Visit note: hire-fleet builder, small tracked machines

They build small excavators, drill rigs and carriers for hire. They want to stop making their own running gear and buy a bare rubber-track crawler base, without deck, engine or valves. They would take 200 a year.

**Size and load**
- At most 1,420 mm long and 1,000 mm wide, for garden gates and their trailer.
- Own mass 330 kg; the trailer sum counts on it.
- Carries 1,200 kg moving and 1,500 kg standing, also on uneven ground.
- At least 160 mm clear under the middle.

**Their machine**
- It lands on two flat crosswise seats, 508 mm between centres, 260 mm above the floor and at least 70 mm wide.
- It supplies each side with 17 L/min of oil at up to 270 bar through its own control valve.
- Their hoses end in 24-degree cone fittings. Each side has two M16 x 1.5 for work and one M14 x 1.5 for leakage.

**Driving**
- 2,000 N m at each driven wheel at 270 bar, and at least 1.5 km/h.
- It must steer by its two sides, and turn on the spot.
- Laden, it must stand on a 20-degree slope when oil pressure is lost.

**Use**
- Clay, stones, jet washing. Stones get into the tracks, and that mustn't break anything.
- Hirers do no routine lubrication. Track tension must be set from outside, with ordinary workshop tools.

**Cost**
They'll buy if our works cost stays under about 5,000 euros.

**Our side**
We are a steel fabricator with a machine shop. Our press brake can't fold a U that is deeper than it is wide. Our foundry pours only one steel that hardens, 42CrMo4.

## Design

## What the ground and the oil do to it

I take 365 kg for the base until it is weighed. Moving, the machine then weighs (365 + 1,200) × 9.81 = 15.4 kN; standing, 18.3 kN. On uneven ground two diagonally opposite rollers can carry everything, so one roller must bear 9.2 kN.

With half the moving weight and a grip of 1, a track slips at 7.7 kN. The 2,000 N m asked for gives 13.4 kN at the sprocket's 149 mm pitch radius, which serves a track that carries most of the weight. In reverse the idler feels twice the pull, 26.8 kN. That, and not the payload, sizes the tensioner.

## Filling 1,420 by 1,000 mm

A 230 mm track on a 750 mm gauge takes 980 mm of the width and leaves 20 mm for side play and tolerances. With 72 mm pitch and 13 teeth, 42 links put the wheels 1,044 mm apart and make 1,402 mm over the treads. One link more gives 1,438 mm and is out.

Three rollers a side, 228 mm apart, hold the bottom run 7 mm below the wheels' own line. On a flat floor, sprocket and idler therefore carry no standing load. Two small top rollers a side carry the upper run; without them a sag of 30 mm would drag the guide horns on the frame's roof.

## Driving from inside the sprocket

A slow motor straight on the sprocket needs at least 2π × 2,000 / 27 = 465 cm³ a turn, and a brake for the full 2,000 N m. I buy a complete travel drive instead: a 16 cm³ piston motor with a 35:1 planetary gearbox. Its brake sits on the motor shaft and sees 57 N m. The drive takes 560 cm³ for a turn of the sprocket, so 17 L/min gives 30 rpm. One drive a side steers the machine.

The hub ends 19 mm inside the track's edge. The motor stands inboard, in a guard of 8 mm plate. Eight M10 screws on 160 mm hold the drive. A 140 mm spigot takes the track's pull, and the screws take the torque. Each must pass 3.1 kN by friction; at 65 N m it clamps with about 32 kN, which holds 4.8 kN at a friction of 0.15.

## An open frame of thin sheet

A closed box would keep the clay that falls in. Each side frame is a channel open below, 160 mm wide and 185 mm high, in 6 mm S355. The press brake can't fold it whole, so two bent halves meet in a weld along the roof.

Two 100 × 80 × 5 mm tubes join the frames and are the customer's seats. With 7.35 kN in the middle of each and 750 mm between tracks, bending is 1.38 kN m, or 35 MPa.

The tubes' ends would bend a bare 6 mm wall. Walls of 10 mm throughout would add about 28 kg. I put 8 mm doublers behind the tubes, 2.7 kg in all, and lead the moment across the channel through a 20 mm bulkhead at the rear tube and a 12 mm diaphragm at the front one.

## Wheels that nobody greases

The bottom rollers run on the rubber either side of the horns, on two 30205 taper bearings behind cassette seals, and are filled with oil for life. The idler is built the same way on 30206 bearings. The top rollers have sealed ball bearings.

A roller shell turned from bar would start at 12.9 kg and end at 3.6 kg. The cost aim decides for sand casting in 42CrMo4, which saves most of that, and 1,200 shells a year repay a pattern. Treads are induction-hardened and bearing seats ground.

The frame rests on each roller's collars through welded saddles, so the M12 screws carry no weight. With the load even on both treads, the 25 mm shaft sees 4.6 kN × 33 mm / 1,534 mm³ = 99 MPa. With all on one tread, the nearer end bears 8.0 kN, which makes 172 MPa. Welding leaves the width between the walls uncertain, so a shim picked from 0.5 to 3 mm fills each gap.

## Giving way to a stone, but not to the drive

A plain screw adjuster sets tension but can't yield. Here a grease cylinder pushes the idler forward, and the cylinder leans on springs. Two nested springs of opposite hand give 334 and 100 N/mm. Fitted 65 and 72 mm short, they hold 29 kN, against the 26.8 kN of a stalled drive. That takes a shear modulus of 81.5 GPa; the 78.5 GPa of hot-wound steel leaves 27.9 kN, too close for spring tolerances. The maker must guarantee 27 kN, or the springs must be longer. A stone moves them up to 25 mm, to 40 kN, where a shoulder on the tie rod stops them.

The outer spring alone, set to the same preload, would reach 860 MPa at the stop. Sharing brings that to 694 MPa. Grease in the 40 mm bore reaches 318 bar; the piston's seal is rated for 400.

The grease valve faces a window in the outer wall, behind a cover with two screws. The adjuster goes back 60 mm to free the track.

## Oil lines

Steel pipes, 10 × 1.5 mm for work and 8 × 1 mm for leakage, run from the motor to a slotted bracket in the guard. The customer's hoses join there and leave forward through a notch in the end plate. There are no cables.

## Building and servicing it

The frames are welded first. Each drive's seat is faced and bored after that, so distortion from the side frame's own welds doesn't tilt the sprocket. Then the tubes join the two frames.

Rollers are closed and filled on the bench. The springs are pressed together and pinned there too, and the whole tensioner with its idler slides in from the nose. Rollers lift into their saddles from below. Drives, sprockets and pipes follow, and the tracks go on last with the idlers back. To change a roller, take the track off and undo two screws.

## Check against the brief

- **Length:** met with a new track, 1,402 mm, and 1,406 mm as a lug's corner passes the end. The idler can follow a stretched track 15 mm further forward. That would make 1,421 mm, so the track must be changed just before.
- **Width:** met, 980 mm with the tracks centred. The idler has 1.5 mm of side play in the frame and over 2 mm between the horns, so a track's front end can stand about 4 mm further out. That makes 750 + 230 + 2 × 4 = 988 mm, which leaves 12 mm for the tolerances of welding and rubber. A gauge of 770 mm would fill the width with the tracks centred, and reach 1,008 mm in use.
- **Mass:** missed. Tracks 94, frame 103, drives 49, sprockets 15, idlers 32, tensioners 34, rollers 30 and small parts 7 make about 364 kg, some 34 kg over. The trailer sum must be redone. I see no cheap way to take 34 kg out, so before release the buyer must answer: can the trailer carry 34 kg more, or can the machine on top be that much lighter?
- **Payload:** the static sums hold: 35 MPa in the tubes and 172 MPa in a roller's shaft, against yield points of 355 and 305 MPa. Fatigue at the tubes' welds is to be tested; I estimate a range of 140 MPa there between one diagonal support and the other. How many such swings they bear must be worked out first, and the doublers enlarged if it is too few.
- **Clearance:** met, 180 mm under the tubes, over about 430 mm of width. Beside the tracks the motor guards come down to 66 mm.
- **Seats:** met, 508 mm apart, 260 mm high, 80 mm flat. The tracks stand about 107 mm above them and the motor guards 46 mm, so the deck must clear both.
- **Hoses:** met for the threads. The upper working line and the leakage line point at the rear tube, 80 mm ahead of their couplings, so those hoses need elbow ends.
- **Torque:** met by the drive's rating, 2,000 N m at 270 bar.
- **Speed and steering:** 1.68 km/h before leakage, against 1.5. The motor may lose a tenth of its oil, no more, which its maker must confirm. Steering is met: opposite flows turn it on the spot, with at most 15.4 × 1.044 / (4 × 0.75) = 5.4 kN a track, of 13.4 kN.
- **Holding on 20 degrees:** to be tested. With 1,500 kg on it, it takes about 470 N m a sprocket, 13 N m at each brake.
- **Stones:** to be tested. The springs are of silicon steel 54SiCr6, peened and preset; plain carbon wire would take a set. At their stop the end plate's inner top corner is the frame's hardest-worked spot, at an estimated 260 MPa. The 25 mm of yield isn't available with the adjuster right back, as the idler would meet the diaphragm. Past the stop nothing yields, so the largest stone that 25 mm lets through is still to be worked out.
- **Lubrication and tension:** met for the hirers; only the adjuster takes grease, from outside, with a hexagon key for its cover, a spanner and a grease gun. The travel gearboxes have oil plugs in their hubs, for the fleet's own service.
- **Mud and jet washing:** sealing against both is to be tested.
- **Cost:** not costed. Cast wheels, flat-cut plates without press tools, one roller design for six places and bought drives serve it. Quotes and our own hours must be summed against the 5,000 euros before release.

design.py (build123d, millimetres) builds the pieces and their assembly, and ends with product, the parts list, where each made piece names the folder of its shop programs. Its other words: bodies: what moves as one, the first standing still; joins: how the copies of a body hold; joints: a tree, each at 0 in the pose drawn; stops: copies that meet at the end of a range; couples: gears, screws, belts and cables; followers: pushed along until they touch; rolls: how it runs on the floor; springs: their two ends; order: each copy with the way it comes from, and how far; show: about six seconds of the product at work; along: threaded on before the wire is fixed; in_place: wound, tied or threaded where it sits; carries: the load of its use; yearly: how many are made in a year; spec: the ratings, loads, sizes and flows of such a product; drives: what moves each axis; tools: tool points with their payload. Part 1 of 3:

FILE: design.py
"""Rubber track undercarriage. X is forward, the origin lies on the floor under the sprockets."""
import functools
import math

from build123d import *


# Layout
SIDES = RIGHT, LEFT = (-1, 1)
GAUGE = 750
LINKS, PITCH, TEETH = 42, 72, 13
WHEELBASE = (LINKS - TEETH) * PITCH / 2
AXIS_Z = 186
ROLLER_X = (292, 520, 748)
BEAM_X = (310, 818)
EDGE, RUNNING = 0.5, 0.05  # lead-in chamfer; play of a running face

# Rubber track 230 x 72 x 42; radii are those round the wheels
TRACK_W = 230
CORD_R = TEETH * PITCH / (2 * math.pi)
RUN_R, BACK_R, TREAD_R = 139, 161, 179
DENT = 0.5  # the rollers press so far into the taut rubber
BAND = ((72, RUN_R), (88, 146), (TRACK_W / 2, 154))  # the inside thins toward the edge
LUG_FOOT = ((-18, 7), (-18, 75), (-43, 122), (8, 122), (18, 80), (18, 40), (38, 40), (38, 7))
LUG_DRAFT, LUG_SINK, LUG_KNEE, LUG_SLOPE = 26, 4, 78, 20
LUG_INNER, LUG_INNER_DRAFT, LUG_OUTER, LUG_OUTER_DRAFT = 13, 15, 113, 45
HORN_H, HORN_Y, HORN_FOOT, HORN_DRAFT = 22, 25, (30, 22), 13
WINDOW_W, WINDOW_OUT, WINDOW_IN = 24, 39, 59
RIB_W, RIB_H, RIB_STEP = 2, 0.6, 5
SIPES, SIPE_FIRST, SIPE_STEP = 5, 28, 11
SEAM_LINKS = (5, 8, 17, 26, 29, 38)  # where the segments of its mould meet

# Track frame
FRAME_W, FRAME_T, FRAME_BEND = 160, 6, 9
FRAME_BOTTOM, FRAME_TOP = 88, 273
FRAME_REAR, FRAME_NOSE = 207, 1108
WALL_IN = FRAME_W / 2 - FRAME_T
WALL_TOP = FRAME_TOP - FRAME_T - FRAME_BEND
TOP_END, BEND_END, NOSE_TOP, CHIN = 1080, 1098, 248, 62
IDLER_SLOT_X, IDLER_SLOT_W = 865, 44
BEAM_W, BEAM_H, BEAM_TOP = 100, 80, 260
BEAM_T, BEAM_R = 5, 10
BEAM_L = GAUGE - FRAME_W
BEAM_Z = BEAM_TOP - BEAM_H / 2
VENT_D = 10
VENT_Z = BEAM_TOP - BEAM_H + BEAM_T + VENT_D / 2
END_T, END_H, END_OUT, NOTCH_H, NOTCH_IN = 20, 200, 88, 120, 96
END_X = FRAME_REAR - END_T
BULKHEAD_T, BULKHEAD_HOLE, BULKHEAD_BOTTOM = 20, 72, 180
DIAPHRAGM_T, PASSAGE_ROUND = 12, 20
PASSAGE = ((16, 104), (58, 162), (58, 245), (50, FRAME_TOP - FRAME_T))  # half of the diaphragm's opening
BULKHEAD_X = BEAM_X[0] - (BEAM_W - BEAM_T + BULKHEAD_T) / 2  # behind the rear beam's rear web
DIAPHRAGM_X = BEAM_X[1] + BEAM_W / 2 - DIAPHRAGM_T  # behind the front beam's front web
DOUBLER_L, DOUBLER_T, DOUBLER_BOTTOM, DOUBLER_ROUND = 120, 8, 142, 40
DOUBLER_WINDOW, DOUBLER_WINDOW_AT = (52, 60), (40, 208)
RAIL, RAIL_GAP, RAIL_X, RAIL_END = 16, 70, DIAPHRAGM_X + DIAPHRAGM_T, 1085
RAIL_L = RAIL_END - RAIL_X
SADDLE_T, SADDLE_W, SADDLE_UP, SADDLE_DOWN, SADDLE_FLARE, SADDLE_PLAY = 8, 66, 30, 15, 4, 0.4
COVER_X, COVER_D, COVER_T, COVER_SCREWS = 615, 104, 4, 84
ACCESS = (68, 50)
DATA_X, DATA_Z, DATA_SIZE, DATA_T, DATA_INSET = 406, 176, (200, 125), 0.8, 7
DATA_RIVETS = [(i * (DATA_SIZE[0] / 2 - DATA_INSET), j * (DATA_SIZE[1] / 2 - DATA_INSET)) for i in SIDES for j in SIDES]

# Motor guard; places across the track count inboard from its middle
GUARD_R, GUARD_T, GUARD_IN, GUARD_TAPER = 120, 8, 150, 7.5
PLATE_R = GUARD_R - GUARD_T
DRIVE_AT, FACING, FACING_D, PLATE_T = 50, 1.5, 190, 15  # the drive's seat is faced after welding
PLATE_AT = DRIVE_AT - FACING
LID_T, LID_GAP, LID_AT = 3, 1.5, 146
LID_SCREW_IN, LID_SCREW_RUN = 16, 126  # from the wall; along its straight leg
LID_LUG, LID_LUG_T = (30, 28), 12
PORT_X, PORT_T, PORT_SPREAD = 150, 6, 44
PORT_FOOT, PORT_HEAD, PORT_RIM = 90, 124, 16

# Travel drive: 165 hub spigot with 9 x M10 on 192, 140 frame spigot with 8 x M10 on 160
HUB_D, HUB_PLAY, HUB_FACE, HUB_FLANGE_D = 165, 0.1, -96, 212
HUB_PCD, HUB_SCREWS, HUB_PHASE = 192, 9, 22
CAP_R, CAP_IN, OIL_PLUG_R, OIL_PLUG_PHASE, OIL_SPOT_D, OIL_PLUG_L = 72, -84, 54, 83, 30, 8
SPIGOT_D, SPIGOT_L, BODY_PCD, BODY_SCREWS, BODY_PHASE = 140, 15, 160, 8, 22.5
HUB_FLANGE_T, BODY_FLANGE_D, BODY_FLANGE_T, BODY_D, BODY_END = 14, 180, 17, 136, 92
MODULE, SUN, PLANET, RING, SHIFT, BACKLASH = 2, 13, 26, 65, 0.3, 0.3
ORBIT, PLANET_PIN, PLANET_BORE = MODULE * (SUN + PLANET) / 2, 16, 26
STAGE_1, CARRIER, HOLDER, STAGE_2 = (-81, -67.5), (-67, -61), (-60.5, -55.5), (-55, -29.5)
HOLDER_D, HOLDER_BORE, PLANET_ROOM, POST_SPIGOT = 104, 38, 58, 12
NOSE_AT, MAIN_BEARING, MAIN_AT = -29, (95, 125, 16), (-20, 6)
SHAFT_D, QUILL_D, CAVITY_R = 20, 13, 39
SHAFT_BEARING, SHAFT_SEAL, SHAFT_SEAL_AT, SHAFT_END = (SHAFT_D, 47, 14), (SHAFT_D, 35, 7), -24, 104  # 6204
PISTONS, PISTON_D, PISTON_PCD, PISTON_L, SWASH_ANGLE, SWASH_AT = 9, 13, 50, 42, 15, 16  # 16 cm3 a turn
BARREL_R, BARREL, KIDNEY_W, KIDNEY_ARC, KIDNEY_DEPTH = 35, (42, 88), 6.5, 148, 3
BRAKE_R, BRAKE_AT, BRAKE_STEP_R, BRAKE_CHAMBER, BRAKE_FEED_R = 53, 67, 47, (75, 78), 60
VALVE_PCD, VALVE_ANGLES, VALVE_FLANGE = 122, (25, 75, 130, 230, 285, 335), 6
VALVE_X, VALVE_W, VALVE_END, LINE_AT, DRAIN_AT = (-56, 44), 72, 110, (-22, 17), (32, -14)
FEED_D, FEED_AT, GALLERY_D, GALLERY_AT, PILOT_D = 6, (-20, 15), 4, 95, 2.5
SHUTTLE_L, SHUTTLE_BALL = 8, 2.5
G38, G14, G_PITCH, G_DEPTH = 16.662, 13.157, 1.337, 12  # ISO 228 pipe threads

# Oil lines; bonded seals by thread: lip's bore, outside, thickness, ring's bore, lip's rise
BONDED = {G38: (17.28, 23.8, 2.03, 19.63, 0.3), G14: (13.74, 20.57, 2.03, 16.2, 0.3), 10: (10.7, 16, 1.5, 12.61, 0.22)}
SEAL_T = BONDED[G38][2]
LINE, DRAIN, UNION_PITCH = 16, 14, 1.5  # 24 degree cones 10L and 8L, ISO 8434-1
PIPE = {LINE: (10, 1.5, 25), DRAIN: (8, 1, 20)}  # steel tube: outside, wall, bend radius
BANJO = {LINE: (G38, 28, 40, 24), DRAIN: (G14, 24, 36, 19)}  # bolt's thread, eye, reach, bolt's hexagon
PIPE_NUT, PIPE_NUT_L, PIPE_SOCKET, BANJO_H, UNION_L = {LINE: 19, DRAIN: 17}, 15, 14, 22, 30
LINE_SWIVEL, DRAIN_SWIVEL = 24, 14  # each end of a pipe stays straight for more than twice its nut's height
BANJO_GRIP = BANJO_H + 2 * SEAL_T
PORT_AT = VALVE_END + BANJO_GRIP / 2
UNION_BACK, UNION_FRONT, CAP_DEPTH = 12, 30, 10  # behind and before the bracket's rear face
LOCK_NUT = {LINE: (24, 8), DRAIN: (21, 7)}  # ISO 4035

# Sprocket
SPROCKET_W, SPROCKET_WEB, SPROCKET_RECESS_R = 22, 16, 114
TOOTH_TIP_R, TOOTH_TIP, TOOTH_ROOT, TOOTH_ROUND = 158, 22, 49, 7

# Bottom roller, on two taper roller bearings 30205, back to back, between cassette seals
ROLLER_R, ROLLER_W = 65, 124
ROLLER_Z = TREAD_R - RUN_R + ROLLER_R - DENT
WAIST_R, WAIST_W, FLANGE_GAP, RIM_T = 32, 66, 80, 8
ROLLER_HUB_R, ROLLER_HUB_W, DISH_R, DISH_AT = 37, 120, (39, 55), 46
ROLLER_BEARING, ROLLER_SEAL, ROLLER_SEAT, ROLLER_BORE, ROLLER_SHOULDER = (25, 52, 16.25), (35, 60, 13), 28.5, 46, 31
ROLLER_SHIM = (25.05, 31, 1)  # picked to leave the bearings 0.05 of end play
COLLAR_STEP, COLLAR_PRESS, COLLAR_LEAD, SLIP = 1, 0.05, 2, 0.05  # a collar's bore is a step under its bearing's; the shaft is pressed into it behind a slip-fit lead
TOP_PRESS, ROLLER_PRESS, IDLER_PRESS = 0.014, 0.05, 0.06  # M7, P7 and R7: taken off the seats, as the outer rings turn
TAP_DEPTH = 25
WALL_SHIM = (34, 1.5)  # at each end of a roller; picked from 0.5 to 3 to suit the width that the frame has after welding
FILL_D, FILL_PITCH, FILL_L, FILL_KEY = 10, 1, 8, 5  # taper plug DIN 906 M10 x 1

# Top rollers, two a side: each runs on the rubber beside the horns, on two ball bearings 6902-2RS behind a cassette seal
TOP_R, TOP_W, TOP_AT, TOP_FLOOR = 20, 31, 39, 2.5
TOP_X, TOP_Z = 634, AXIS_Z + RUN_R - TOP_R + DENT
TOP_BEARING, TOP_SEAL, TOP_SEAT, TOP_BORE, TOP_TAP = (15, 28, 7), (18, 32, 8), 5.5, 24, 11
TOP_LUG_GAP, TOP_LUG_T, TOP_LUG_R, TOP_LUG_FOOT = 3, 6, 13, 44
BORE_CLIP, SHAFT_CLIP = (29.4, 1.2, 2.9, 4.8, 2, 5.4), (14.3, 1, 2.2, 3.6, 1.7, 3.3)  # DIN 472 and 471: groove, thickness, back, lug, eye, gap
CLIP_PLAY = 0.1

# Idler, on two taper roller bearings 30206, back to back, between cassette seals
IDLER_W, IDLER_RIM_R, IDLER_WEB, IDLER_HUB_R, IDLER_HUB_W, IDLER_DRAFT = 24, 124, 10, 42, 82, 3
IDLER_HOLES, IDLER_HOLE_D, IDLER_HOLE_R = 5, 45, 78
IDLER_BEARING, IDLER_SEAL, IDLER_SEAT, IDLER_BORE, IDLER_SHOULDER = (30, 62, 17.25), (40, 65, 13), 10, 55, 36
IDLER_SHIM = (30.06, 37, 1)  # picked like the rollers'; it stays inside the cone's abutment
IDLER_FILL_AT, IDLER_FILL_LEAN, IDLER_FILL_DEPTH = (43, 7), 30, 22  # from the corner of hub and web to the room between the bearings
# Taper roller bearings: cup's and cone's width, roller, rollers' lean, apex, from there to a roller
TAPER = {ROLLER_BEARING: (13, 15, 6.3, 11.921, -82.886, 93.196), IDLER_BEARING: (14, 16, 7.5, 11.927, -100.123, 111.295)}
TAPER_COUNT, TAPER_ANGLE = 16, 13.856
BLOCK_X, BLOCK_H, BLOCK_T, BLOCK_STEP_X, BLOCK_CORNER = (-88, 46), RAIL_GAP - 1, 30, -50, 3
BLOCK_OUT = WALL_IN - 1.5
BLOCK_BORE_DEPTH, HEAD_D, HEAD_DEPTH = 10, 20, 13
ARM_AT, ARM_T, ARM_H, ARM_KNEE, ARM_SCREW_X, ARM_SCREWS = 34.5, 15, 64, -110, -72, 32

# Tensioner, from the back: bulkhead, seat, spring round its tie rod, reaction plate, cylinder, piston, yoke
TENSION_Z = 209
ADJUST, RECOIL = 60, 25  # the adjuster goes back from the taut track
SEAT_T, SEAT_STEP, SEAT_PILOT, SEAT_BORE = 10, (61, 4), (34, 15), 20.5
SEAT_SPIGOT, SEAT_LEAD, SEAT_POCKET = (70, 24), (48, 16), (44, 13)  # its cone's tip and length; the nut's pocket
# Two nested springs of opposite hand share the load: 29 kN fitted, above the 27 kN of a drive that stalls in reverse, and 40 kN at the stop
SPRING_WIRE, SPRING_D, SPRING_COILS, SPRING_FITTED, SPRING_FREE = 21, 105, 10, 310, 375
INNER_WIRE, INNER_D, INNER_COILS, INNER_FITTED, INNER_FREE = 12, 60, 19, SPRING_FITTED - SEAT_STEP[1], 378
REACTION_T, REACTION_W, REACTION_CORNER, RECESS = 15, 112, 28, 3
ROD_D, STUD_D, STUD_PITCH, STUD_THREAD, STUD_RELIEF = 26, 20, 2.5, 30, (16.4, 5)
NUT_AF, NUT_H, NUT_BODY, SPLIT_PIN_D, SPLIT_PIN_AT, STUD_OVER = 30, 22, 16, 4, 19, 26  # DIN 935 M20
CYLINDER_D, CYLINDER_BORE, CYLINDER_L, CYLINDER_FLOOR, POCKET = 58, 40, 158, 28, (20, 18)
STUB_D, STUB_PRESS, STUB_L, STUB_TAP, NIPPLE_AT, NIPPLE_FLAT, NIPPLE_L = 36, 0.06, 42, 34, 17, 27, 12
PISTON_PLAY, CUP_SEAL, CUP_GROOVE, CUP_LAND, WIPER = 0.1, (30, 40, 7), 8, 8, (40, 50, 5)
TAIL_D, TAIL_GROOVE, SET_SCREW_L = 20, (16, 11), 25
YOKE_X, YOKE_T, YOKE_SIZE, YOKE_HOLE = 827, 20, (110, 70), 20.5
SEAT_X, NUT_AT = BULKHEAD_X + BULKHEAD_T, SEAT_SPIGOT[1] - SEAT_POCKET[1]
NUT_X, SPRING_X = SEAT_X - NUT_AT, SEAT_X + SEAT_T
CYLINDER_X = SPRING_X + SPRING_FITTED - RECESS + REACTION_T
PISTON_REACH = YOKE_X - ADJUST - CYLINDER_X - CYLINDER_FLOOR

# Socket cap screws ISO 4762: head, key, pitch, clearance hole
SCREW = {6: (10, 5, 1, 6.6), 8: (13, 6, 1.25, 9), 10: (16, 8, 1.5, 11), 12: (18, 10, 1.75, 13.5)}
WASHER = {6: (6.4, 12, 1.6), 8: (8.4, 16, 1.6), 12: (13, 24, 2.5)}  # ISO 7089
RIVET_D, RIVET_HOLE = 3.2, 3.3

UP = (Align.CENTER, Align.CENTER, Align.MIN)
DOWN = (Align.CENTER, Align.CENTER, Align.MAX)


def polar(r, angle):
    return r * math.cos(math.radians(angle)), r * math.sin(math.radians(angle))


def bolt_circle(pcd, count, phase=0):
    return [polar(pcd / 2, phase + 360 * k / count) for k in range(count)]


def both_ends(half):
    """A turned outline (r, z) that is symmetric about z = 0."""
    return [*half, *[(r, -z) for r, z in reversed(half)]]


def turned(outline, blends=(), radius=0):
    """Revolved about z; the corners among blends are rounded."""
    with BuildPart() as piece:
        with BuildSketch(Plane.XZ) as section:
            Polygon(*outline, align=None)
            if blends:
                fillet([v for v in section.sketch_local.vertices() if any(math.dist((v.X, v.Y), corner) < 0.01 for corner in blends)], radius)
        revolve(axis=Axis.Z)
    return piece.part


def tube(bore, outside, low, high):
    return turned([(bore / 2, low), (outside / 2, low), (outside / 2, high), (bore / 2, high)])


def sleeve_outline(bore, outside, length, edge=EDGE):
    a, b = bore / 2, outside / 2
    return [(a + edge, 0), (b - edge, 0), (b, edge), (b, length - edge), (b - edge, length), (a + edge, length), (a, length - edge), (a, edge)]


# ---------------------------------------------------------------- rubber track

def cord_line():
    """The loop of the cords, forward from the sprocket's top. The rollers hold the bottom run below the wheels."""
    rear, front = (Vector(x, 0, AXIS_Z) for x in (0, WHEELBASE))
    first, last = (Vector(x, 0, TREAD_R) for x in (ROLLER_X[0], ROLLER_X[-1]))
    ramp_front, ramp_rear = (math.degrees(math.atan2(AXIS_Z - TREAD_R, run)) for run in (WHEELBASE - last.X, first.X))
    bends = [(front, 90, -90 + ramp_front), (last, -90 + ramp_front, -90), (first, -90, -90 - ramp_rear), (rear, -90 - ramp_rear, -270)]
    arcs = [Edge.make_three_point_arc(*[centre + Plane.XZ.from_local_coords(polar(CORD_R, a)) for a in (start, (start + end) / 2, end)]) for centre, start, end in bends]
    return [e for a, b in zip(arcs[-1:] + arcs, arcs) for e in (Edge.make_line(a @ 1, b @ 0), b)]


def link_places(offset):
    """One place a pitch, from the rearmost point on: x along the track, z outward and 0 at the wheels' centres."""
    edges = cord_line()
    step, places = sum(e.length for e in edges) / LINKS, []
    for k in range(LINKS):
        run, rest = (k + offset - TEETH / 4) % LINKS * step, list(edges)
        while run > rest[0].length:
            run -= rest.pop(0).length
        at, way = rest[0] @ (run / rest[0].length), rest[0] % (run / rest[0].length)
        places.append(Plane(at, way, way.cross(Vector(0, 1, 0))).offset(-CORD_R).location)
    return places


def tread_lug():
    """The L-shaped lug of the left row; its outer end drops toward the track's edge."""
    with BuildPart() as lug:
        with BuildSketch(Plane.XY.offset(BACK_R - LUG_SINK)):
            Polygon(*reversed(LUG_FOOT), align=None)
        extrude(amount=TREAD_R - BACK_R + LUG_SINK, taper=LUG_DRAFT)
        for y, z, lean in ((LUG_KNEE, TREAD_R, 90 - LUG_SLOPE), (LUG_OUTER, BACK_R, LUG_OUTER_DRAFT), (LUG_INNER, BACK_R, 180 - LUG_INNER_DRAFT), (TRACK_W / 2 - 1, 0, 0), (LUG_INNER - EDGE, 0, 180)):
            split(bisect_by=Plane((0, y, z), z_dir=(0, *polar(1, lean))), keep=Keep.BOTTOM)
        with BuildSketch(Plane.YZ), Locations(*[(SIPE_FIRST + k * SIPE_STEP, TREAD_R) for k in range(SIPES)]):  # fine grooves across its crown
            Rectangle(RIB_H, RIB_H, rotation=45)
        extrude(amount=PITCH, both=True, mode=Mode.SUBTRACT)
    return lug.part


def mould_seam():
    """A thin ridge right round the left half of the track's section, over a lug."""
    lug = tread_lug()
    with BuildPart() as seam:
        add(Pos(0, 0, RIB_H) * lug)
        with BuildSketch(Plane.YZ):
            outside = [(y, r - RIB_H) for y, r in ((HORN_Y + HORN_FOOT[1], RUN_R), *BAND)]
            Polygon(*outside, (TRACK_W / 2, BACK_R + RIB_H), (0, BACK_R + RIB_H), (0, BACK_R - 1), (outside[0][0], BACK_R - 1), align=None)
        extrude(amount=RIB_W, both=True)
        Box(RIB_W / 2, TRACK_W - 1, 4 * TREAD_R, mode=Mode.INTERSECT)
    return seam.part


def guide_horn():
    with BuildPart() as horn:
        with BuildSketch(Plane.XY.offset(-RUN_R - 1)), Locations((0, HORN_Y)):
            Rectangle(*HORN_FOOT)
        extrude(amount=HORN_H + 1, taper=HORN_DRAFT)
        mirror(about=Plane.XY, mode=Mode.REPLACE)
    return horn.part


def tooth_window():
    with BuildPart() as window:
        with BuildSketch(Plane.XZ):
            Polygon((-WINDOW_IN / 2, RUN_R - 4), (WINDOW_IN / 2, RUN_R - 4), (WINDOW_OUT / 2, BACK_R + 1), (-WINDOW_OUT / 2, BACK_R + 1), align=None)
        extrude(amount=WINDOW_W / 2, both=True)
    return window.part


def edge_rib():
    """A mould rib across the sloping inside of the track's left edge."""
    (y0, r0), (y1, r1) = BAND[1:]
    with BuildPart() as rib:
        with BuildSketch(Plane.YZ):
            Polygon((y0 + 2, r0 + 1), (y0 + 2, r0 + 0.6 - RIB_H), (y1 - 1, r1 - 0.3 - RIB_H), (y1 - 1, r1 + 1), align=None)
        extrude(amount=RIB_W / 2, both=True)
    return rib.part


def make_track():
    """Endless rubber over steel cords and core bars; the sprocket's teeth enter the windows between the bars."""
    edges, bars = cord_line(), link_places(0)  # cords, bars and rubber are one solid
    half = [*BAND, (TRACK_W / 2, BACK_R)]
    rows = [Rot(0, 0, turn) for turn in (0, 180)]
    lug, horn, rib, seam, window = tread_lug(), guide_horn(), edge_rib(), mould_seam(), tooth_window()
    with BuildPart() as track:
        with BuildSketch(Plane.YZ.shift_origin((0, 0, AXIS_Z))):
            Polygon(*half, *[(-y, r) for y, r in reversed(half)], align=None)
        sweep(path=Wire(edges))
        add([place * window for place in link_places(0.5)], mode=Mode.SUBTRACT, clean=False)
        add([bar * row * lug for bar in bars for row in rows], clean=False)
        add([bar * row * horn for bar in bars for row in rows], clean=False)
        add([place * row * rib for k in (-1, 0, 1) for place in link_places(0.5 + k * RIB_STEP / PITCH) for row in rows], clean=False)
        add([bars[k] * row * seam for k in SEAM_LINKS for row in rows], clean=False)
        split(bisect_by=Plane.XY)
    return track.part


# ---------------------------------------------------------------- welded frame

ROOF_FLAT = WALL_IN - FRAME_BEND


def frame_wall(side, outer, data_plate=False):
    """One wall with half the roof: two of them are welded into a channel, which is open below and sheds dirt."""
    with BuildPart() as wall:
        with BuildSketch(Plane.YZ.offset(FRAME_REAR)):  # too deep to bend in one, the channel has a seam along its roof
            for inset, mode in ((0, Mode.ADD), (FRAME_T, Mode.SUBTRACT)):
                with Locations((0, FRAME_TOP - inset)):
                    RectangleRounded(FRAME_W - 2 * inset, 2 * FRAME_TOP, FRAME_BEND + FRAME_T - inset, align=(Align.CENTER, Align.MAX), mode=mode)
            with Locations((0, FRAME_BOTTOM)):
                Rectangle(FRAME_W, FRAME_TOP, align=(Align.MAX, Align.MIN), mode=Mode.INTERSECT)
        extrude(amount=FRAME_NOSE - FRAME_REAR)
        with BuildSketch(Plane.XZ):  # the nose
            Polygon((FRAME_NOSE - CHIN, FRAME_BOTTOM), (FRAME_NOSE, FRAME_BOTTOM), (FRAME_NOSE, FRAME_BOTTOM + CHIN), align=None)
            Polygon((FRAME_NOSE, NOSE_TOP), (FRAME_NOSE, FRAME_TOP), (BEND_END, FRAME_TOP), (BEND_END, WALL_TOP), align=None)
        extrude(amount=FRAME_W, mode=Mode.SUBTRACT)
        with Locations((TOP_END, 0, FRAME_TOP)):
            Box(FRAME_NOSE, 2 * ROOF_FLAT, 4 * FRAME_T, align=(Align.MIN, Align.CENTER, Align.CENTER), mode=Mode.SUBTRACT)
        for angle in range(0, 91, 15):  # the nose's slant runs on round the bend, square to the sheet
            at = (BEND_END - (BEND_END - TOP_END) * angle / 90, -ROOF_FLAT, WALL_TOP)
            with BuildSketch(Plane(at, (1, 0, 0), (0, *polar(1, 270 - angle)))), Locations((0, FRAME_BEND + FRAME_T / 2)):
                Rectangle(FRAME_W, 2 * FRAME_T, align=(Align.MIN, Align.CENTER))
        loft(mode=Mode.SUBTRACT)
        with BuildSketch(Plane.XY.offset(FRAME_TOP)), Locations((IDLER_SLOT_X, 0)):  # room for the idler
            SlotOverall(FRAME_NOSE, IDLER_SLOT_W, align=(Align.MIN, Align.CENTER))
        extrude(amount=-FRAME_T, mode=Mode.SUBTRACT)
        with BuildSketch(Plane.XZ):
            with Locations(*[(x, ROLLER_Z) for x in ROLLER_X]):
                Circle(SCREW[12][3] / 2)
            if outer:  # the grease valve's window and its cover's threads
                with Locations((COVER_X, TENSION_Z)):
                    SlotOverall(*ACCESS)
                    with GridLocations(COVER_SCREWS, 0, 2, 1):
                        Circle(6 / 2)
            else:  # the beams vent and drain here
                with Locations(*[(x, VENT_Z) for x in BEAM_X]):
                    Circle(VENT_D / 2)
            if data_plate:
                with Locations((DATA_X, DATA_Z)), Locations(*DATA_RIVETS):
                    Circle(RIVET_HOLE / 2)
        extrude(amount=FRAME_W, mode=Mode.SUBTRACT)
        if side == LEFT:
            mirror(about=Plane.XZ, mode=Mode.REPLACE)
    return wall.part


def make_right_outer_wall():
    return frame_wall(RIGHT, outer=True, data_plate=True)


def make_right_inner_wall():
    return frame_wall(LEFT, outer=False)


def make_left_outer_wall():
    return frame_wall(LEFT, outer=True)


def make_left_inner_wall():
    return frame_wall(RIGHT, outer=False)


def make_roller_saddle():
    """The frame's weight rests on a roller's collar through the crown of this notch; its flared mouth leads the roller in."""
    r = (ROLLER_SEAL[0] + SADDLE_PLAY) / 2
    mouth = [(r + SADDLE_FLARE, -SADDLE_DOWN), (r, -SADDLE_PLAY / 2)]
    with BuildPart() as saddle:
        with BuildSketch() as outline:
            with Locations((0, SADDLE_UP)):
                Rectangle(SADDLE_W, SADDLE_UP + SADDLE_DOWN, align=(Align.CENTER, Align.MAX))
            chamfer(outline.vertices().group_by(Axis.Y)[-1], 2 * FRAME_T)
            with Locations((0, -SADDLE_PLAY / 2)):
                Circle(r, mode=Mode.SUBTRACT)
            Polygon(*mouth, *[(-x, y) for x, y in reversed(mouth)], align=None, mode=Mode.SUBTRACT)
            with Locations((0, DATA_Z + DATA_RIVETS[0][1] - ROLLER_Z)), GridLocations(2 * (DATA_X + DATA_RIVETS[0][0] - ROLLER_X[0]), 0, 2, 1):  # room for the data plate's rivets
                Circle(FRAME_T / 2, mode=Mode.SUBTRACT)
        extrude(amount=SADDLE_T)
    return saddle.part


def make_cross_beam():
    with BuildPart() as beam:
        with BuildSketch():
            RectangleRounded(BEAM_W, BEAM_H, BEAM_R)
            RectangleRounded(BEAM_W - 2 * BEAM_T, BEAM_H - 2 * BEAM_T, BEAM_R - BEAM_T, mode=Mode.SUBTRACT)
        extrude(amount=BEAM_L / 2, both=True)
    return beam.part


def make_end_plate():
    """Closes the channel and carries the drive; the buyer's hoses leave through its notch."""
    with BuildPart() as plate:
        with BuildSketch() as outline:
            with Locations((-END_OUT, 0)):
                Rectangle(END_OUT + GUARD_IN, END_H, align=(Align.MIN, Align.CENTER))
            with Locations((NOTCH_IN, 0)):
                Rectangle(GUARD_IN, NOTCH_H, align=(Align.MIN, Align.CENTER), mode=Mode.SUBTRACT)
            fillet([v for v in outline.vertices() if abs(v.X - NOTCH_IN) < 1], END_T / 2)
            fillet([v for v in outline.vertices() if abs(v.X - (GUARD_IN - END_OUT) / 2) > GUARD_IN - END_OUT + END_T * 2], 2)
        extrude(amount=END_T)
    return plate.part


def guard_outline(radius, front):
    """A circle with two legs that close in toward the end plate."""
    touch = polar(radius, 90 - GUARD_TAPER)
    half = touch[1] - (front - touch[0]) * math.tan(math.radians(GUARD_TAPER))
    with BuildSketch() as outline:
        with BuildLine():
            ThreePointArc(touch, (-radius, 0), (touch[0], -touch[1]))
            Polyline((touch[0], -touch[1]), (front, -half), (front, half), touch)
        make_face()
    return outline.sketch


def make_drive_plate():
    outline = guard_outline(PLATE_R, END_X)
    with BuildPart() as plate:
        extrude(outline, amount=PLATE_T, dir=(0, 0, 1))
        Cylinder(FACING_D / 2, FACING, align=UP, mode=Mode.SUBTRACT)
        with Locations(Pos(0, 0, FACING) * Rot(180, 0, 0)):
            CounterSinkHole(SPIGOT_D / 2, SPIGOT_D / 2 + 2 * EDGE, PLATE_T, counter_sink_angle=90)
        with Locations(*bolt_circle(BODY_PCD, BODY_SCREWS, BODY_PHASE)):
            Hole(SCREW[10][3] / 2)
    return plate.part


GUARD_LEG = (END_X - polar(GUARD_R, 90 - GUARD_TAPER)[0]) / math.cos(math.radians(GUARD_TAPER))


def make_guard_wall():
    with BuildPart() as wall:
        with BuildSketch():
            with BuildLine():
                bow = CenterArc((0, 0), GUARD_R - GUARD_T / 2, 90 - GUARD_TAPER, 180 + 2 * GUARD_TAPER)
                PolarLine(bow @ 0, GUARD_LEG, -GUARD_TAPER)
                PolarLine(bow @ 1, GUARD_LEG, GUARD_TAPER)
            trace(line_width=GUARD_T)
        extrude(amount=GUARD_IN - PLATE_AT, dir=(0, 0, 1))
    return wall.part


# The lid's screws; x of each place points at the wall
LID_PLACES = [Rot(0, 0, 180) * Pos(math.sqrt(PLATE_R ** 2 - (LID_LUG[1] / 2) ** 2) - LID_SCREW_IN, 0),
              *[Rot(0, 0, side * (90 - GUARD_TAPER)) * Pos(PLATE_R - LID_SCREW_IN, -side * LID_SCREW_RUN) for side in SIDES]]


def make_guard_lid():
    outline = guard_outline(PLATE_R - LID_GAP, END_X - LID_GAP)
    with BuildPart() as lid:
        extrude(outline, amount=LID_T, dir=(0, 0, 1))
        fillet(lid.edges().filter_by(Axis.Z).group_by(Axis.X)[-1], 2 * LID_T)
        with Locations(*LID_PLACES):
            Hole(SCREW[8][3] / 2)
    return lid.part


def make_lid_lug():
    with BuildPart() as lug:
        with BuildSketch() as outline:
            with Locations((LID_SCREW_IN, 0)):
                Rectangle(*LID_LUG, align=(Align.MAX, Align.CENTER))
            fillet(outline.vertices().group_by(Axis.X)[0], 10)
        extrude(amount=LID_LUG_T)
        Hole(8 / 2)
    return lug.part


PORTS = ((-PORT_SPREAD, LINE), (PORT_SPREAD, LINE), (0, DRAIN))


def make_port_bracket():
    """Where the host's lines join. The pipes' unions are laid into its slots from the lid's side."""
    foot = PLATE_AT + PLATE_T - PORT_AT
    with BuildPart() as bracket:
        with BuildSketch() as outline:
            half = [(foot, PORT_FOOT / 2), (-PORT_RIM, PORT_HEAD / 2), (PORT_RIM, PORT_HEAD / 2)]
            Polygon(*[(x, -y) for x, y in half], *reversed(half), align=None)
            for y, thread in PORTS:
                with Locations((PORT_RIM, y)):
                    SlotCenterToCenter(2 * PORT_RIM, thread + 1, mode=Mode.SUBTRACT)
            fillet(outline.vertices().group_by(Axis.X)[-1], 2)
        extrude(amount=PORT_T)
    return bracket.part


def channel_section(bottom):
    """What fills the channel from its roof down to a height; the corners clear the bends. It counts from the tensioner's line."""
    with BuildSketch() as section:
        with Locations((0, bottom - TENSION_Z)):
            Rectangle(2 * WALL_IN, FRAME_TOP - FRAME_T - bottom, align=(Align.CENTER, Align.MIN))
        chamfer(section.vertices().group_by(Axis.Y)[-1], FRAME_BEND)
    return section.sketch


def make_bulkhead():
    """Takes the springs' thrust, and leads the rear beam's moment across the channel."""
    section = channel_section(BULKHEAD_BOTTOM)
    with BuildPart() as plate:
        with BuildSketch() as outline:
            add(section)
            Circle(SPRING_D / 2)
            fillet([v for v in outline.vertices() if abs(v.X) < SPRING_D / 2 and v.Y < -1], BULKHEAD_T / 2)
        extrude(amount=BULKHEAD_T)
        Hole(BULKHEAD_HOLE / 2)
    return plate.part


def make_diaphragm():
    """Ties both walls and the roof together behind the front beam. The tensioner passes through it, and the idler's rim dips into its vee."""
    section, half = channel_section(FRAME_BOTTOM), [(y, z - TENSION_Z) for y, z in PASSAGE]
    with BuildPart() as plate:
        with BuildSketch() as outline:
            add(section)
            Polygon(*half, *[(-x, y) for x, y in reversed(half)], align=None, mode=Mode.SUBTRACT)
            fillet([v for v in outline.vertices() if abs(v.X) < WALL_IN - 1 and v.Y < half[-1][1] - 1], PASSAGE_ROUND)
        extrude(amount=DIAPHRAGM_T)
    return plate.part


def make_doubler():
    """Backs the inner wall at a beam, and butts on the bulkhead or the diaphragm. It is welded all round, and round its window, which leaves the beam's vent open."""
    with BuildPart() as plate:
        with BuildSketch() as outline:
            with Locations((0, DOUBLER_BOTTOM - BEAM_Z)):
                Rectangle(DOUBLER_L, WALL_TOP - DOUBLER_BOTTOM, align=Align.MIN)
            fillet(outline.vertices().group_by(Axis.X)[-1].sort_by(Axis.Y)[0], DOUBLER_ROUND)
            with Locations((DOUBLER_WINDOW_AT[0], DOUBLER_WINDOW_AT[1] - BEAM_Z)):
                RectangleRounded(*DOUBLER_WINDOW, 2 * DOUBLER_T, mode=Mode.SUBTRACT)
        extrude(amount=DOUBLER_T)
    return plate.part


def make_guide_rail():
    with BuildPart() as rail:
        Box(RAIL, RAIL, RAIL_L, align=UP)
    return rail.part


def make_top_lug():
    """Carries a top roller. It stands on the wall's bend, and the weld fills the groove under it."""
    foot = WALL_TOP + math.sqrt((FRAME_BEND + FRAME_T) ** 2 - (TOP_AT + TOP_LUG_AT - ROOF_FLAT) ** 2) - TOP_Z
    with BuildPart() as lug:
        with BuildSketch() as outline:
            half = [(TOP_LUG_FOOT / 2, foot), (TOP_LUG_FOOT / 2, foot + TOP_LUG_T), (TOP_LUG_R, TOP_LUG_R)]
            Polygon(*half, *[(-x, y) for x, y in reversed(half)], align=None)
            fillet(outline.vertices().group_by(Axis.Y)[-1], TOP_LUG_R)
        extrude(amount=TOP_LUG_T)
        Hole(SCREW[8][3] / 2)
    return lug.part


def pipe_route(kind):
    """The corners of a pipe's centre line, from the floor of the banjo's socket to that of the union's."""
    port, swivel, union = (Vector(LINE_AT), LINE_SWIVEL, PORT_SPREAD) if kind == LINE else (Vector(DRAIN_AT), DRAIN_SWIVEL, 0)
    way = Vector(polar(1, swivel))
    return [port + way * (BANJO[kind][2] - PIPE_SOCKET), port + way * ((union - port.Y) / way.Y), Vector(PORT_X - UNION_BACK - UNION_L + PIPE_SOCKET, union)]


def pipe(kind):
    """Seamless tube from the motor to the port bracket; its bend gives with heat and with the fittings' tolerances."""
    (d, wall, radius), route = PIPE[kind], pipe_route(kind)
    with BuildPart() as piece:
        with BuildLine():
            FilletPolyline(*route, radius=radius)
        with BuildSketch(Plane(route[0], z_dir=route[1] - route[0])):
            Circle(d / 2)
            Circle(d / 2 - wall, mode=Mode.SUBTRACT)
        sweep()
    return piece.part


def make_line_pipe():
    return pipe(LINE)


def make_drain_pipe():
    return pipe(DRAIN)


def make_access_cover():
    with BuildPart() as cover:
        Cylinder(COVER_D / 2, COVER_T, align=UP)
        with GridLocations(COVER_SCREWS, 0, 2, 1):
            Hole(SCREW[6][3] / 2)
    return cover.part


def make_data_plate():
    with BuildPart() as plate:
        with BuildSketch():
            RectangleRounded(*DATA_SIZE, 2)
        extrude(amount=DATA_T)
        with Locations(*DATA_RIVETS):
            Hole(RIVET_HOLE / 2)
    return plate.part


# ---------------------------------------------------------------- sprocket, idler and rollers

def tooth_outline():
    root, tip = (TOOTH_ROOT / 2, RUN_R - 0.2), (TOOTH_TIP / 2, TOOTH_TIP_R)
    corners = [(-1, root), (-1, tip), (1, tip), (1, root)]
    with BuildSketch() as outline:
        Polygon(*[polar(r, 360 * k / TEETH + side * math.degrees(math.asin(half / r))) for k in range(TEETH) for side, (half, r) in corners], align=None)
        fillet(outline.vertices(), TOOTH_ROUND)
    return outline.sketch


SPROCKET_STEP = (SPROCKET_W - SPROCKET_WEB) / 2


def make_sprocket():
    """Thirteen teeth for the 72 mm pitch; it sits on the drive's 165 spigot."""
    outline = tooth_outline()
    with BuildPart() as sprocket:
        extrude(outline, amount=SPROCKET_W / 2, both=True)
        for turn in (0, 180):
            with Locations(Rot(turn, 0, 0) * Pos(0, 0, SPROCKET_WEB / 2)):
                Cone(SPROCKET_RECESS_R - SPROCKET_STEP, SPROCKET_RECESS_R, SPROCKET_STEP, align=UP, mode=Mode.SUBTRACT)
        Hole(HUB_D / 2)
        chamfer([e for e in sprocket.edges().filter_by(GeomType.CIRCLE) if abs(e.radius - HUB_D / 2) < 0.1], 2 * EDGE)
        with Locations(*bolt_circle(HUB_PCD, HUB_SCREWS, HUB_PHASE)):
            Hole(SCREW[10][3] / 2)
    return sprocket.part


def bore_seats(bearing, seat_at, seal, face, press):
    """The bearing's seat and the seal's: radius, shoulder and mouth."""
    seal_at = face - seal[2]
    return ((bearing[1] - press) / 2, seat_at, seal_at), (seal[1] / 2, seal_at, face)


def bearing_bore(bore, seats, stock=0):
    """From the middle out to one face; each seat has a filled corner and a lead-in. stock is left a side for grinding."""
    steps = [point for r, low, high in seats for point in ((r - EDGE, low), (r - stock, low + EDGE - stock), (r - stock, high - 2 * (EDGE + stock)), (r + EDGE, high))]
    return [(bore / 2, seats[0][1]), *steps]


CAST_BLEND = 4
IDLER_FLARE = (IDLER_HUB_W - IDLER_WEB) / 2 * math.tan(math.radians(IDLER_DRAFT))
IDLER_SEATS = bore_seats(IDLER_BEARING, IDLER_SEAT, IDLER_SEAL, IDLER_HUB_W / 2, IDLER_PRESS)
IDLER_WEB_ENDS = [(IDLER_HUB_R + IDLER_FLARE, IDLER_WEB / 2), (IDLER_RIM_R - (IDLER_W - IDLER_WEB), IDLER_WEB / 2)]
IDLER_RIM = [(IDLER_RIM_R, IDLER_W / 2), (RUN_R - 3, IDLER_W / 2), (RUN_R, IDLER_W / 2 - 3)]
IDLER_FILL = Rot(0, 0, 180 / IDLER_HOLES) * Pos(IDLER_FILL_AT[0], 0, IDLER_FILL_AT[1]) * Rot(0, 90 - IDLER_FILL_LEAN, 0)


def make_idler_wheel():
    """A casting whose hardened rim runs between the guide horns. It is filled for life with 35 ml of gear oil, under a cushion of air."""
    with BuildPart() as wheel:
        add(turned(both_ends([*bearing_bore(IDLER_BORE, IDLER_SEATS), (IDLER_HUB_R, IDLER_HUB_W / 2), *IDLER_WEB_ENDS, *IDLER_RIM]), both_ends(IDLER_WEB_ENDS), CAST_BLEND))
        with PolarLocations(IDLER_HOLE_R, IDLER_HOLES):
            Hole(IDLER_HOLE_D / 2)
        with Locations(IDLER_FILL):
            Cylinder(FILL_D / 2, 2 * IDLER_FILL_DEPTH, mode=Mode.SUBTRACT)
    return wheel.part


ROLLER_TREAD = [(ROLLER_R - 2, ROLLER_W / 2), (ROLLER_R, ROLLER_W / 2 - 2), (ROLLER_R, FLANGE_GAP / 2 + 3), (ROLLER_R - 3, FLANGE_GAP / 2)]
ROLLER_SEATS = bore_seats(ROLLER_BEARING, ROLLER_SEAT, ROLLER_SEAL, ROLLER_HUB_W / 2, ROLLER_PRESS)
ROLLER_WAIST = (WAIST_R, WAIST_W / 2)
ROLLER_DISH = [(ROLLER_HUB_R, ROLLER_HUB_W / 2), *[(r, DISH_AT) for r in DISH_R], (ROLLER_R - RIM_T, ROLLER_W / 2)]
ROLLER_FILL, ROLLER_FILL_DEPTH = Pos(EDGE - WAIST_R, 0, 0) * Rot(0, -90, 0), WAIST_R - ROLLER_BORE / 2 + 1


def make_roller_shell():
    """A casting; its two hardened treads run on the rubber, and its waist clears the horns. It is filled for life with 45 ml of gear oil, under a cushion of air."""
    with BuildPart() as shell:
        add(turned(both_ends([*bearing_bore(ROLLER_BORE, ROLLER_SEATS), *ROLLER_DISH, *ROLLER_TREAD, ROLLER_WAIST]), both_ends([ROLLER_WAIST, *ROLLER_DISH[1:3]]), CAST_BLEND))
        with Locations(ROLLER_FILL):
            Cylinder(FILL_D / 2, 2 * ROLLER_FILL_DEPTH, mode=Mode.SUBTRACT)
    return shell.part


# A top roller and its shaft count from the roller's closed face, which looks at the horns
TOP_CLIP_AT, TOP_LUG_AT = TOP_SEAT + 2 * TOP_BEARING[2], TOP_W + TOP_LUG_GAP
TOP_SEATS, TOP_TIP = bore_seats(TOP_BEARING, TOP_SEAT, TOP_SEAL, TOP_W, TOP_PRESS), TOP_FLOOR + EDGE
TOP_OUTSIDE = [(TOP_R - 1, TOP_W), (TOP_R, TOP_W - 1), (TOP_R, 2), (TOP_R - 2, 0)]
TOP_AXLE = [(TOP_BEARING[0] / 2 - 0.3, TOP_TIP), (TOP_BEARING[0] / 2, TOP_TIP + 0.3), (TOP_BEARING[0] / 2, TOP_CLIP_AT), (TOP_SEAL[0] / 2, TOP_CLIP_AT),
            (TOP_SEAL[0] / 2, TOP_LUG_AT - EDGE), (TOP_SEAL[0] / 2 - EDGE, TOP_LUG_AT)]
BORE_GROOVE, SHAFT_GROOVE = (TOP_CLIP_AT, TOP_CLIP_AT + BORE_CLIP[1] + CLIP_PLAY), (TOP_SEAT - SHAFT_CLIP[1] - CLIP_PLAY, TOP_SEAT)


def top_bore(stock=0):
    """From the mouth in: the seal's seat with its filled corner, then the bearings'; each has a lead-in. stock is left a side for grinding."""
    (bearing, floor, step), (seal, _, mouth) = TOP_SEATS
    return [(seal + EDGE, mouth), (seal - stock, mouth - EDGE - stock), (seal - stock, step + EDGE - stock), (seal - EDGE, step),
            (bearing + EDGE, step), (bearing - stock, step - EDGE - stock), (bearing - stock, floor), (TOP_BORE / 2, floor)]


def make_top_roller():
    """A hardened cup, closed toward the track's middle, from where the dirt falls; a cassette seal shuts its mouth."""
    with BuildPart() as roller:
        add(turned([(0, 0), (0, TOP_FLOOR), (TOP_BORE / 2, TOP_FLOOR), *reversed(top_bore()), *TOP_OUTSIDE]))
        add(tube(TOP_BORE, BORE_CLIP[0], *BORE_GROOVE), mode=Mode.SUBTRACT)
    return roller.part


def make_top_shaft():
    """A stub, screwed to its lug; the bearings lie between a circlip and its shoulder, which holds the seal's sleeve."""
    with BuildPart() as shaft:
        add(turned([(0, TOP_TIP), *TOP_AXLE, (0, TOP_LUG_AT)]))
        add(tube(SHAFT_CLIP[0], TOP_BORE, *SHAFT_GROOVE), mode=Mode.SUBTRACT)
        with Locations((0, 0, TOP_LUG_AT)):
            Cylinder(8 / 2, TOP_TAP, align=DOWN, mode=Mode.SUBTRACT)
            Cylinder((8 - SCREW[8][2]) / 2, TOP_TAP + 3 * SCREW[8][2], align=DOWN, mode=Mode.SUBTRACT)
    return shaft.part


def axle_outside(bearing, shoulder_d, shoulder_at, collar, spigot=0):
    """From one end to the middle: the lead or spigot, the collar's seat, the bearing's seat and the shoulder. collar: where it starts and ends."""
    r, end, lead = bearing[0] / 2, collar[1] + spigot - EDGE, collar[1] - COLLAR_LEAD
    tip, seat = r - (COLLAR_STEP + SLIP) / 2, r - (COLLAR_STEP - COLLAR_PRESS) / 2
    return [(tip - EDGE, end), (tip, end - EDGE), (tip, lead), (seat, lead - EDGE), (seat, collar[0]), (r, collar[0] - EDGE), (r, shoulder_at), (shoulder_d / 2, shoulder_at)]


def axle(outside):
    """A fixed shaft with a blind M12 thread in each end."""
    end, pitch = outside[0][1], SCREW[12][2]
    with BuildPart() as shaft:
        add(turned(both_ends([(0, end), *outside])))
        for turn in (0, 180):
            with Locations(Rot(turn, 0, 0) * Pos(0, 0, end)):
                Cylinder(12 / 2, TAP_DEPTH, align=DOWN, mode=Mode.SUBTRACT)
                Cylinder((12 - pitch) / 2, TAP_DEPTH + 3 * pitch, align=DOWN, mode=Mode.SUBTRACT)
    return shaft.part


ROLLER_COLLAR_AT, ROLLER_END = ROLLER_SEAT + ROLLER_BEARING[2], WALL_IN - WALL_SHIM[1]
IDLER_COLLAR_AT = IDLER_SEAT + IDLER_BEARING[2]
ROLLER_SHIM_AT = ROLLER_COLLAR_AT - TAPER[ROLLER_BEARING][1] - ROLLER_SHIM[2]
IDLER_SHIM_AT = IDLER_COLLAR_AT - TAPER[IDLER_BEARING][1] - IDLER_SHIM[2]
BLOCK_IN, BLOCK_BORE = BLOCK_OUT - BLOCK_T, IDLER_BEARING[0] - COLLAR_STEP
ROLLER_AXLE = axle_outside(ROLLER_BEARING, ROLLER_SHOULDER, ROLLER_SHIM_AT, (ROLLER_COLLAR_AT, ROLLER_END))
IDLER_AXLE = axle_outside(IDLER_BEARING, IDLER_SHOULDER, IDLER_SHIM_AT, (IDLER_COLLAR_AT, BLOCK_IN), BLOCK_BORE_DEPTH)
ROLLER_COLLAR = (ROLLER_BEARING[0] - COLLAR_STEP, ROLLER_SEAL[0], ROLLER_END - ROLLER_COLLAR_AT, 2 * EDGE)
IDLER_COLLAR = (BLOCK_BORE, IDLER_SEAL[0], BLOCK_IN - IDLER_COLLAR_AT, 2 * EDGE)


def make_roller_shaft():
    return axle(ROLLER_AXLE)


def make_idler_shaft():
    return axle(IDLER_AXLE)


def make_roller_collar():
    """Pressed onto the shaft, it clamps the inner ring and keeps the oil in; it holds the seal's sleeve, and bears in the saddle."""
    return turned(sleeve_outline(*ROLLER_COLLAR))


def make_idler_collar():
    return turned(sleeve_outline(*IDLER_COLLAR))


def make_wall_shim():
    """Fills the gap between a roller's collar and the wall, so that the screw doesn't draw the wall in."""
    return washer(SCREW[12][3], *WALL_SHIM)


# ---------------------------------------------------------------- yoke and tensioner

ARM_HOLES = [(ARM_SCREW_X, side * ARM_SCREWS / 2) for side in SIDES]
BLOCK_LAP = ARM_AT + ARM_T - BLOCK_IN


def make_slide_block():
    """Carries the idler's shaft between two rails; the yoke's arm bears on its step."""
    with BuildPart() as block:
        with BuildSketch() as outline:
            with Locations((BLOCK_X[0], 0)):
                Rectangle(BLOCK_X[1] - BLOCK_X[0], BLOCK_H, align=(Align.MIN, Align.CENTER))
            chamfer(outline.vertices(), BLOCK_CORNER)
        extrude(amount=BLOCK_T)
        with Locations((BLOCK_STEP_X, 0, 0)):
            Box(BLOCK_H, BLOCK_H, BLOCK_LAP, align=(Align.MAX, Align.CENTER, Align.MIN), mode=Mode.SUBTRACT)
        with Locations(Rot(180, 0, 0)):
            CounterSinkHole(BLOCK_BORE / 2, BLOCK_BORE / 2 + EDGE, BLOCK_BORE_DEPTH, counter_sink_angle=90)
        with Locations((0, 0, BLOCK_T)), Locations((0, 0), *ARM_HOLES):
            CounterBoreHole(SCREW[12][3] / 2, HEAD_D / 2, HEAD_DEPTH)
    return block.part

def make_yoke_arm():
    rear, rise, half = YOKE_X + YOKE_T - WHEELBASE, TENSION_Z - AXIS_Z, ARM_H / 2
    with BuildPart() as arm:
        with BuildSketch():
            Polygon((rear, rise - half), (ARM_KNEE, -half), (BLOCK_STEP_X, -half), (BLOCK_STEP_X, half), (ARM_KNEE, half), (rear, rise + half), align=None)
        extrude(amount=ARM_T)
        with Locations(*ARM_HOLES):
            Hole(12 / 2)
    return arm.part


def make_yoke_plate():
    """Bridges the arms; a set screw keeps the piston's tail in its hole."""
    with BuildPart() as plate:
        with BuildSketch():
            RectangleRounded(*YOKE_SIZE, 3)
        extrude(amount=YOKE_T)
        with Locations(Rot(180, 0, 0)):
            CounterSinkHole(YOKE_HOLE / 2, YOKE_HOLE / 2 + 2 * EDGE, counter_sink_angle=90)
        with Locations(Plane.XZ * Pos(0, YOKE_T / 2)):
            Cylinder(10 / 2, YOKE_SIZE[1], align=DOWN, mode=Mode.SUBTRACT)
    return plate.part


def make_reaction_plate():
    """Has a recess for the springs' ends. Its top edge lies close under the frame's roof, and so keeps the grease valve facing its window."""
    with BuildPart() as plate:
        with BuildSketch() as outline:
            Rectangle(REACTION_W, REACTION_W)
            chamfer(outline.vertices(), REACTION_CORNER)
            fillet(outline.vertices(), 5)
        extrude(amount=REACTION_T)
        with Locations((0, 0, REACTION_T)):
            Cylinder(SPRING_D / 2 + EDGE, RECESS, align=DOWN, mode=Mode.SUBTRACT)
        with Locations(Rot(180, 0, 0)):
            CounterSinkHole(STUB_D / 2, STUB_D / 2 + 2 * EDGE, counter_sink_angle=90)
    return plate.part


SEAT_FRONT = SEAT_T + SEAT_PILOT[1]
INNER_AT = SEAT_T + SEAT_STEP[1]
SEAT_SPRING_SIDE = [(SEAT_PILOT[0] / 2 - 1, SEAT_FRONT), (SEAT_PILOT[0] / 2, SEAT_FRONT - 1), (SEAT_PILOT[0] / 2, INNER_AT),
                    (SEAT_STEP[0] / 2 - EDGE, INNER_AT), (SEAT_STEP[0] / 2, INNER_AT - EDGE), (SEAT_STEP[0] / 2, SEAT_T), (SPRING_D / 2 - EDGE, SEAT_T), (SPRING_D / 2, SEAT_T - EDGE)]
SEAT_NUT_SIDE = [(SEAT_LEAD[0] / 2, -SEAT_SPIGOT[1]), (SEAT_SPIGOT[0] / 2, SEAT_LEAD[1] - SEAT_SPIGOT[1]), (SEAT_SPIGOT[0] / 2, 0), (SPRING_D / 2 - EDGE, 0), (SPRING_D / 2, EDGE)]
SEAT_INSIDE = [(SEAT_POCKET[0] / 2, -SEAT_SPIGOT[1]), (SEAT_POCKET[0] / 2, -NUT_AT), (SEAT_BORE / 2, -NUT_AT)]


def make_spring_seat():
    """Its cone stands round the nut, and finds the bulkhead's hole from 12 off centre; the track's tension holds it there. The tie rod slides through it."""
    return turned([(SEAT_BORE / 2, SEAT_FRONT), *SEAT_SPRING_SIDE, *reversed(SEAT_NUT_SIDE), *SEAT_INSIDE])


# The tie rod counts from its nut's face
ROD_STOP, ROD_SHOULDER = NUT_AT + SEAT_FRONT + RECOIL, CYLINDER_X - STUB_L - NUT_X
ROD_END = ROD_SHOULDER + STUD_THREAD
ROD_REAR = [(STUD_D / 2 - 2, -STUD_OVER), (STUD_D / 2, 2 - STUD_OVER), (STUD_D / 2, ROD_STOP), (ROD_D / 2, ROD_STOP)]
ROD_FRONT = [(STUD_D / 2 - 2, ROD_END), (STUD_D / 2, ROD_END - 2), (STUD_D / 2, ROD_SHOULDER), (ROD_D / 2, ROD_SHOULDER)]


def groove(floor, at, width):
    """What a grooving tool takes from a round piece."""
    return tube(floor, 2 * floor, at, at + width)


def make_tie_rod():
    """Keeps the spring preloaded; its rear shoulder ends the recoil."""
    with BuildPart() as rod:
        add(turned([(0, -STUD_OVER), *ROD_REAR, *reversed(ROD_FRONT), (0, ROD_END)]))
        add(groove(STUD_RELIEF[0], ROD_SHOULDER, STUD_RELIEF[1]), mode=Mode.SUBTRACT)
        with Locations((0, 0, -SPLIT_PIN_AT)):
            Cylinder(SPLIT_PIN_D / 2, ROD_D, rotation=(90, 0, 0), mode=Mode.SUBTRACT)
    return rod.part


STUB_R, STUB_DRILL = (STUB_D + STUB_PRESS) / 2, STUB_TAP + 4
CYLINDER_STUB = [(SEAT_PILOT[0] / 2 - 1, -STUB_L), (SEAT_PILOT[0] / 2, 1 - STUB_L), (SEAT_PILOT[0] / 2, RECESS - REACTION_T), (STUB_R - EDGE, RECESS - REACTION_T + EDGE), (STUB_R, RECESS - REACTION_T + 2),
                 (STUB_R, 0), (CYLINDER_D / 2 - 1, 0), (CYLINDER_D / 2, 1)]
CYLINDER_MOUTH = [(CYLINDER_D / 2 - 1, CYLINDER_L), (CYLINDER_D / 2, CYLINDER_L - 1)]
CYLINDER_INSIDE = [*[(r, CYLINDER_L - depth) for r, depth in ((WIPER[1] / 2 + EDGE, 0), (WIPER[1] / 2, EDGE), (WIPER[1] / 2, WIPER[2]), (CYLINDER_BORE / 2 + 1.5, WIPER[2]), (CYLINDER_BORE / 2, WIPER[2] + 4))],
                   (CYLINDER_BORE / 2, CYLINDER_FLOOR)]
NIPPLE_SEAT = Plane.YZ.offset(NIPPLE_FLAT).location * Pos(0, NIPPLE_AT)


def make_grease_cylinder():
    """The valve feeds a pocket in its floor, so that the grease has a way in when the piston is right back."""
    with BuildPart() as cylinder:
        add(turned([(0, -STUB_L), *CYLINDER_STUB, *reversed(CYLINDER_MOUTH), *CYLINDER_INSIDE, (0, CYLINDER_FLOOR)]))
        with Locations((0, 0, CYLINDER_FLOOR)):
            Cylinder(POCKET[0] / 2, POCKET[1], align=DOWN, mode=Mode.SUBTRACT)
        with Locations((0, 0, -STUB_L)):  # M20 for the tie rod
            Cylinder(STUD_D / 2, STUB_TAP, align=UP, mode=Mode.SUBTRACT)
            Cylinder((STUD_D - STUD_PITCH) / 2, STUB_DRILL, align=UP, mode=Mode.SUBTRACT)
        with Locations(NIPPLE_SEAT):  # spot face and M10 x 1 for the valve
            Cylinder(HEAD_D / 2, CYLINDER_D, align=UP, mode=Mode.SUBTRACT)
            Cylinder(10 / 2, NIPPLE_FLAT, align=DOWN, mode=Mode.SUBTRACT)
    return cylinder.part


CUP_AT, TAIL_GROOVE_AT = PISTON_REACH - CUP_LAND - CUP_GROOVE, -(YOKE_T + TAIL_GROOVE[1]) / 2
PISTON_R = (CYLINDER_BORE - PISTON_PLAY) / 2
PISTON_NOSE = [(PISTON_R - 1, PISTON_REACH), (PISTON_R, PISTON_REACH - 3)]
PISTON_TAIL = [(TAIL_D / 2 - 1, -YOKE_T), (TAIL_D / 2, 1 - YOKE_T), (TAIL_D / 2, 0), (PISTON_R - 4, 0), (PISTON_R, 4)]


def make_piston():
    """Its narrow shoulder pushes the yoke, and rocks on it where the rails are out of line."""
    with BuildPart() as piston:
        add(turned([(0, -YOKE_T), *PISTON_TAIL, *reversed(PISTON_NOSE), (0, PISTON_REACH)]))
        add([groove(CUP_SEAL[0], CUP_AT, CUP_GROOVE), groove(TAIL_GROOVE[0], TAIL_GROOVE_AT, TAIL_GROOVE[1])], mode=Mode.SUBTRACT)
    return piston.part


def make_recoil_spring():
    """The room that its coils take; both ends are ground flat."""
    return tube(SPRING_D - 2 * SPRING_WIRE, SPRING_D, 0, SPRING_FITTED)


def make_inner_spring():
    """Wound left-handed, so that it can't catch in the outer one, whose bore guides it."""
    return tube(INNER_D - 2 * INNER_WIRE, INNER_D, 0, INNER_FITTED)


# ---------------------------------------------------------------- travel drive, bought complete; z points inboard

def gear_outline(teeth, shift, tip=1.0, root=1.25, thin=BACKLASH / 2):
    """Involute teeth of 20 degrees, the first one on +x."""
    pitch_r, pressure = MODULE * teeth / 2, math.radians(20)
    base_r, root_r, tip_r = pitch_r * math.cos(pressure), pitch_r + MODULE * (shift - root), pitch_r + MODULE * (shift + tip)
    thick = MODULE * (math.pi / 2 + 2 * shift * math.tan(pressure)) - thin

    def half(r):
        lean = math.acos(min(base_r / r, 1))
        return math.degrees(thick / (2 * pitch_r) + math.tan(pressure) - pressure - math.tan(lean) + lean)

    radii = (root_r, (max(root_r, base_r) + tip_r) / 2, tip_r)
    flanks = [[polar(r, 360 * k / teeth + side * half(r)) for r in radii[::-side]] for k in range(teeth) for side in SIDES]
    edges = [e for a, b in zip(flanks, flanks[1:] + flanks[:1]) for e in (Edge.make_three_point_arc(*a), Edge.make_line(a[-1], b[0]))]
    return Face(Wire(edges))


def toothed(outline, span):
    with BuildPart() as gear:
        extrude(Pos(0, 0, span[0]) * outline, amount=span[1] - span[0], dir=(0, 0, 1))
    return gear.part


PLANET_PLACES = [Pos(*polar(ORBIT, a)) * Rot(0, 0, 180 / PLANET + a * (1 + SUN / PLANET)) for a in (0, 120, 240)]
HUB_FLANGE_AT = SPROCKET_WEB / 2
BODY_FLANGE_AT = DRIVE_AT - BODY_FLANGE_T
FACE_SEAL_AT = MAIN_AT[1] + MAIN_BEARING[2]
SNAP_AT = HUB_FACE + 3
VALVE_HOLES = [polar(VALVE_PCD / 2, a) for a in VALVE_ANGLES]
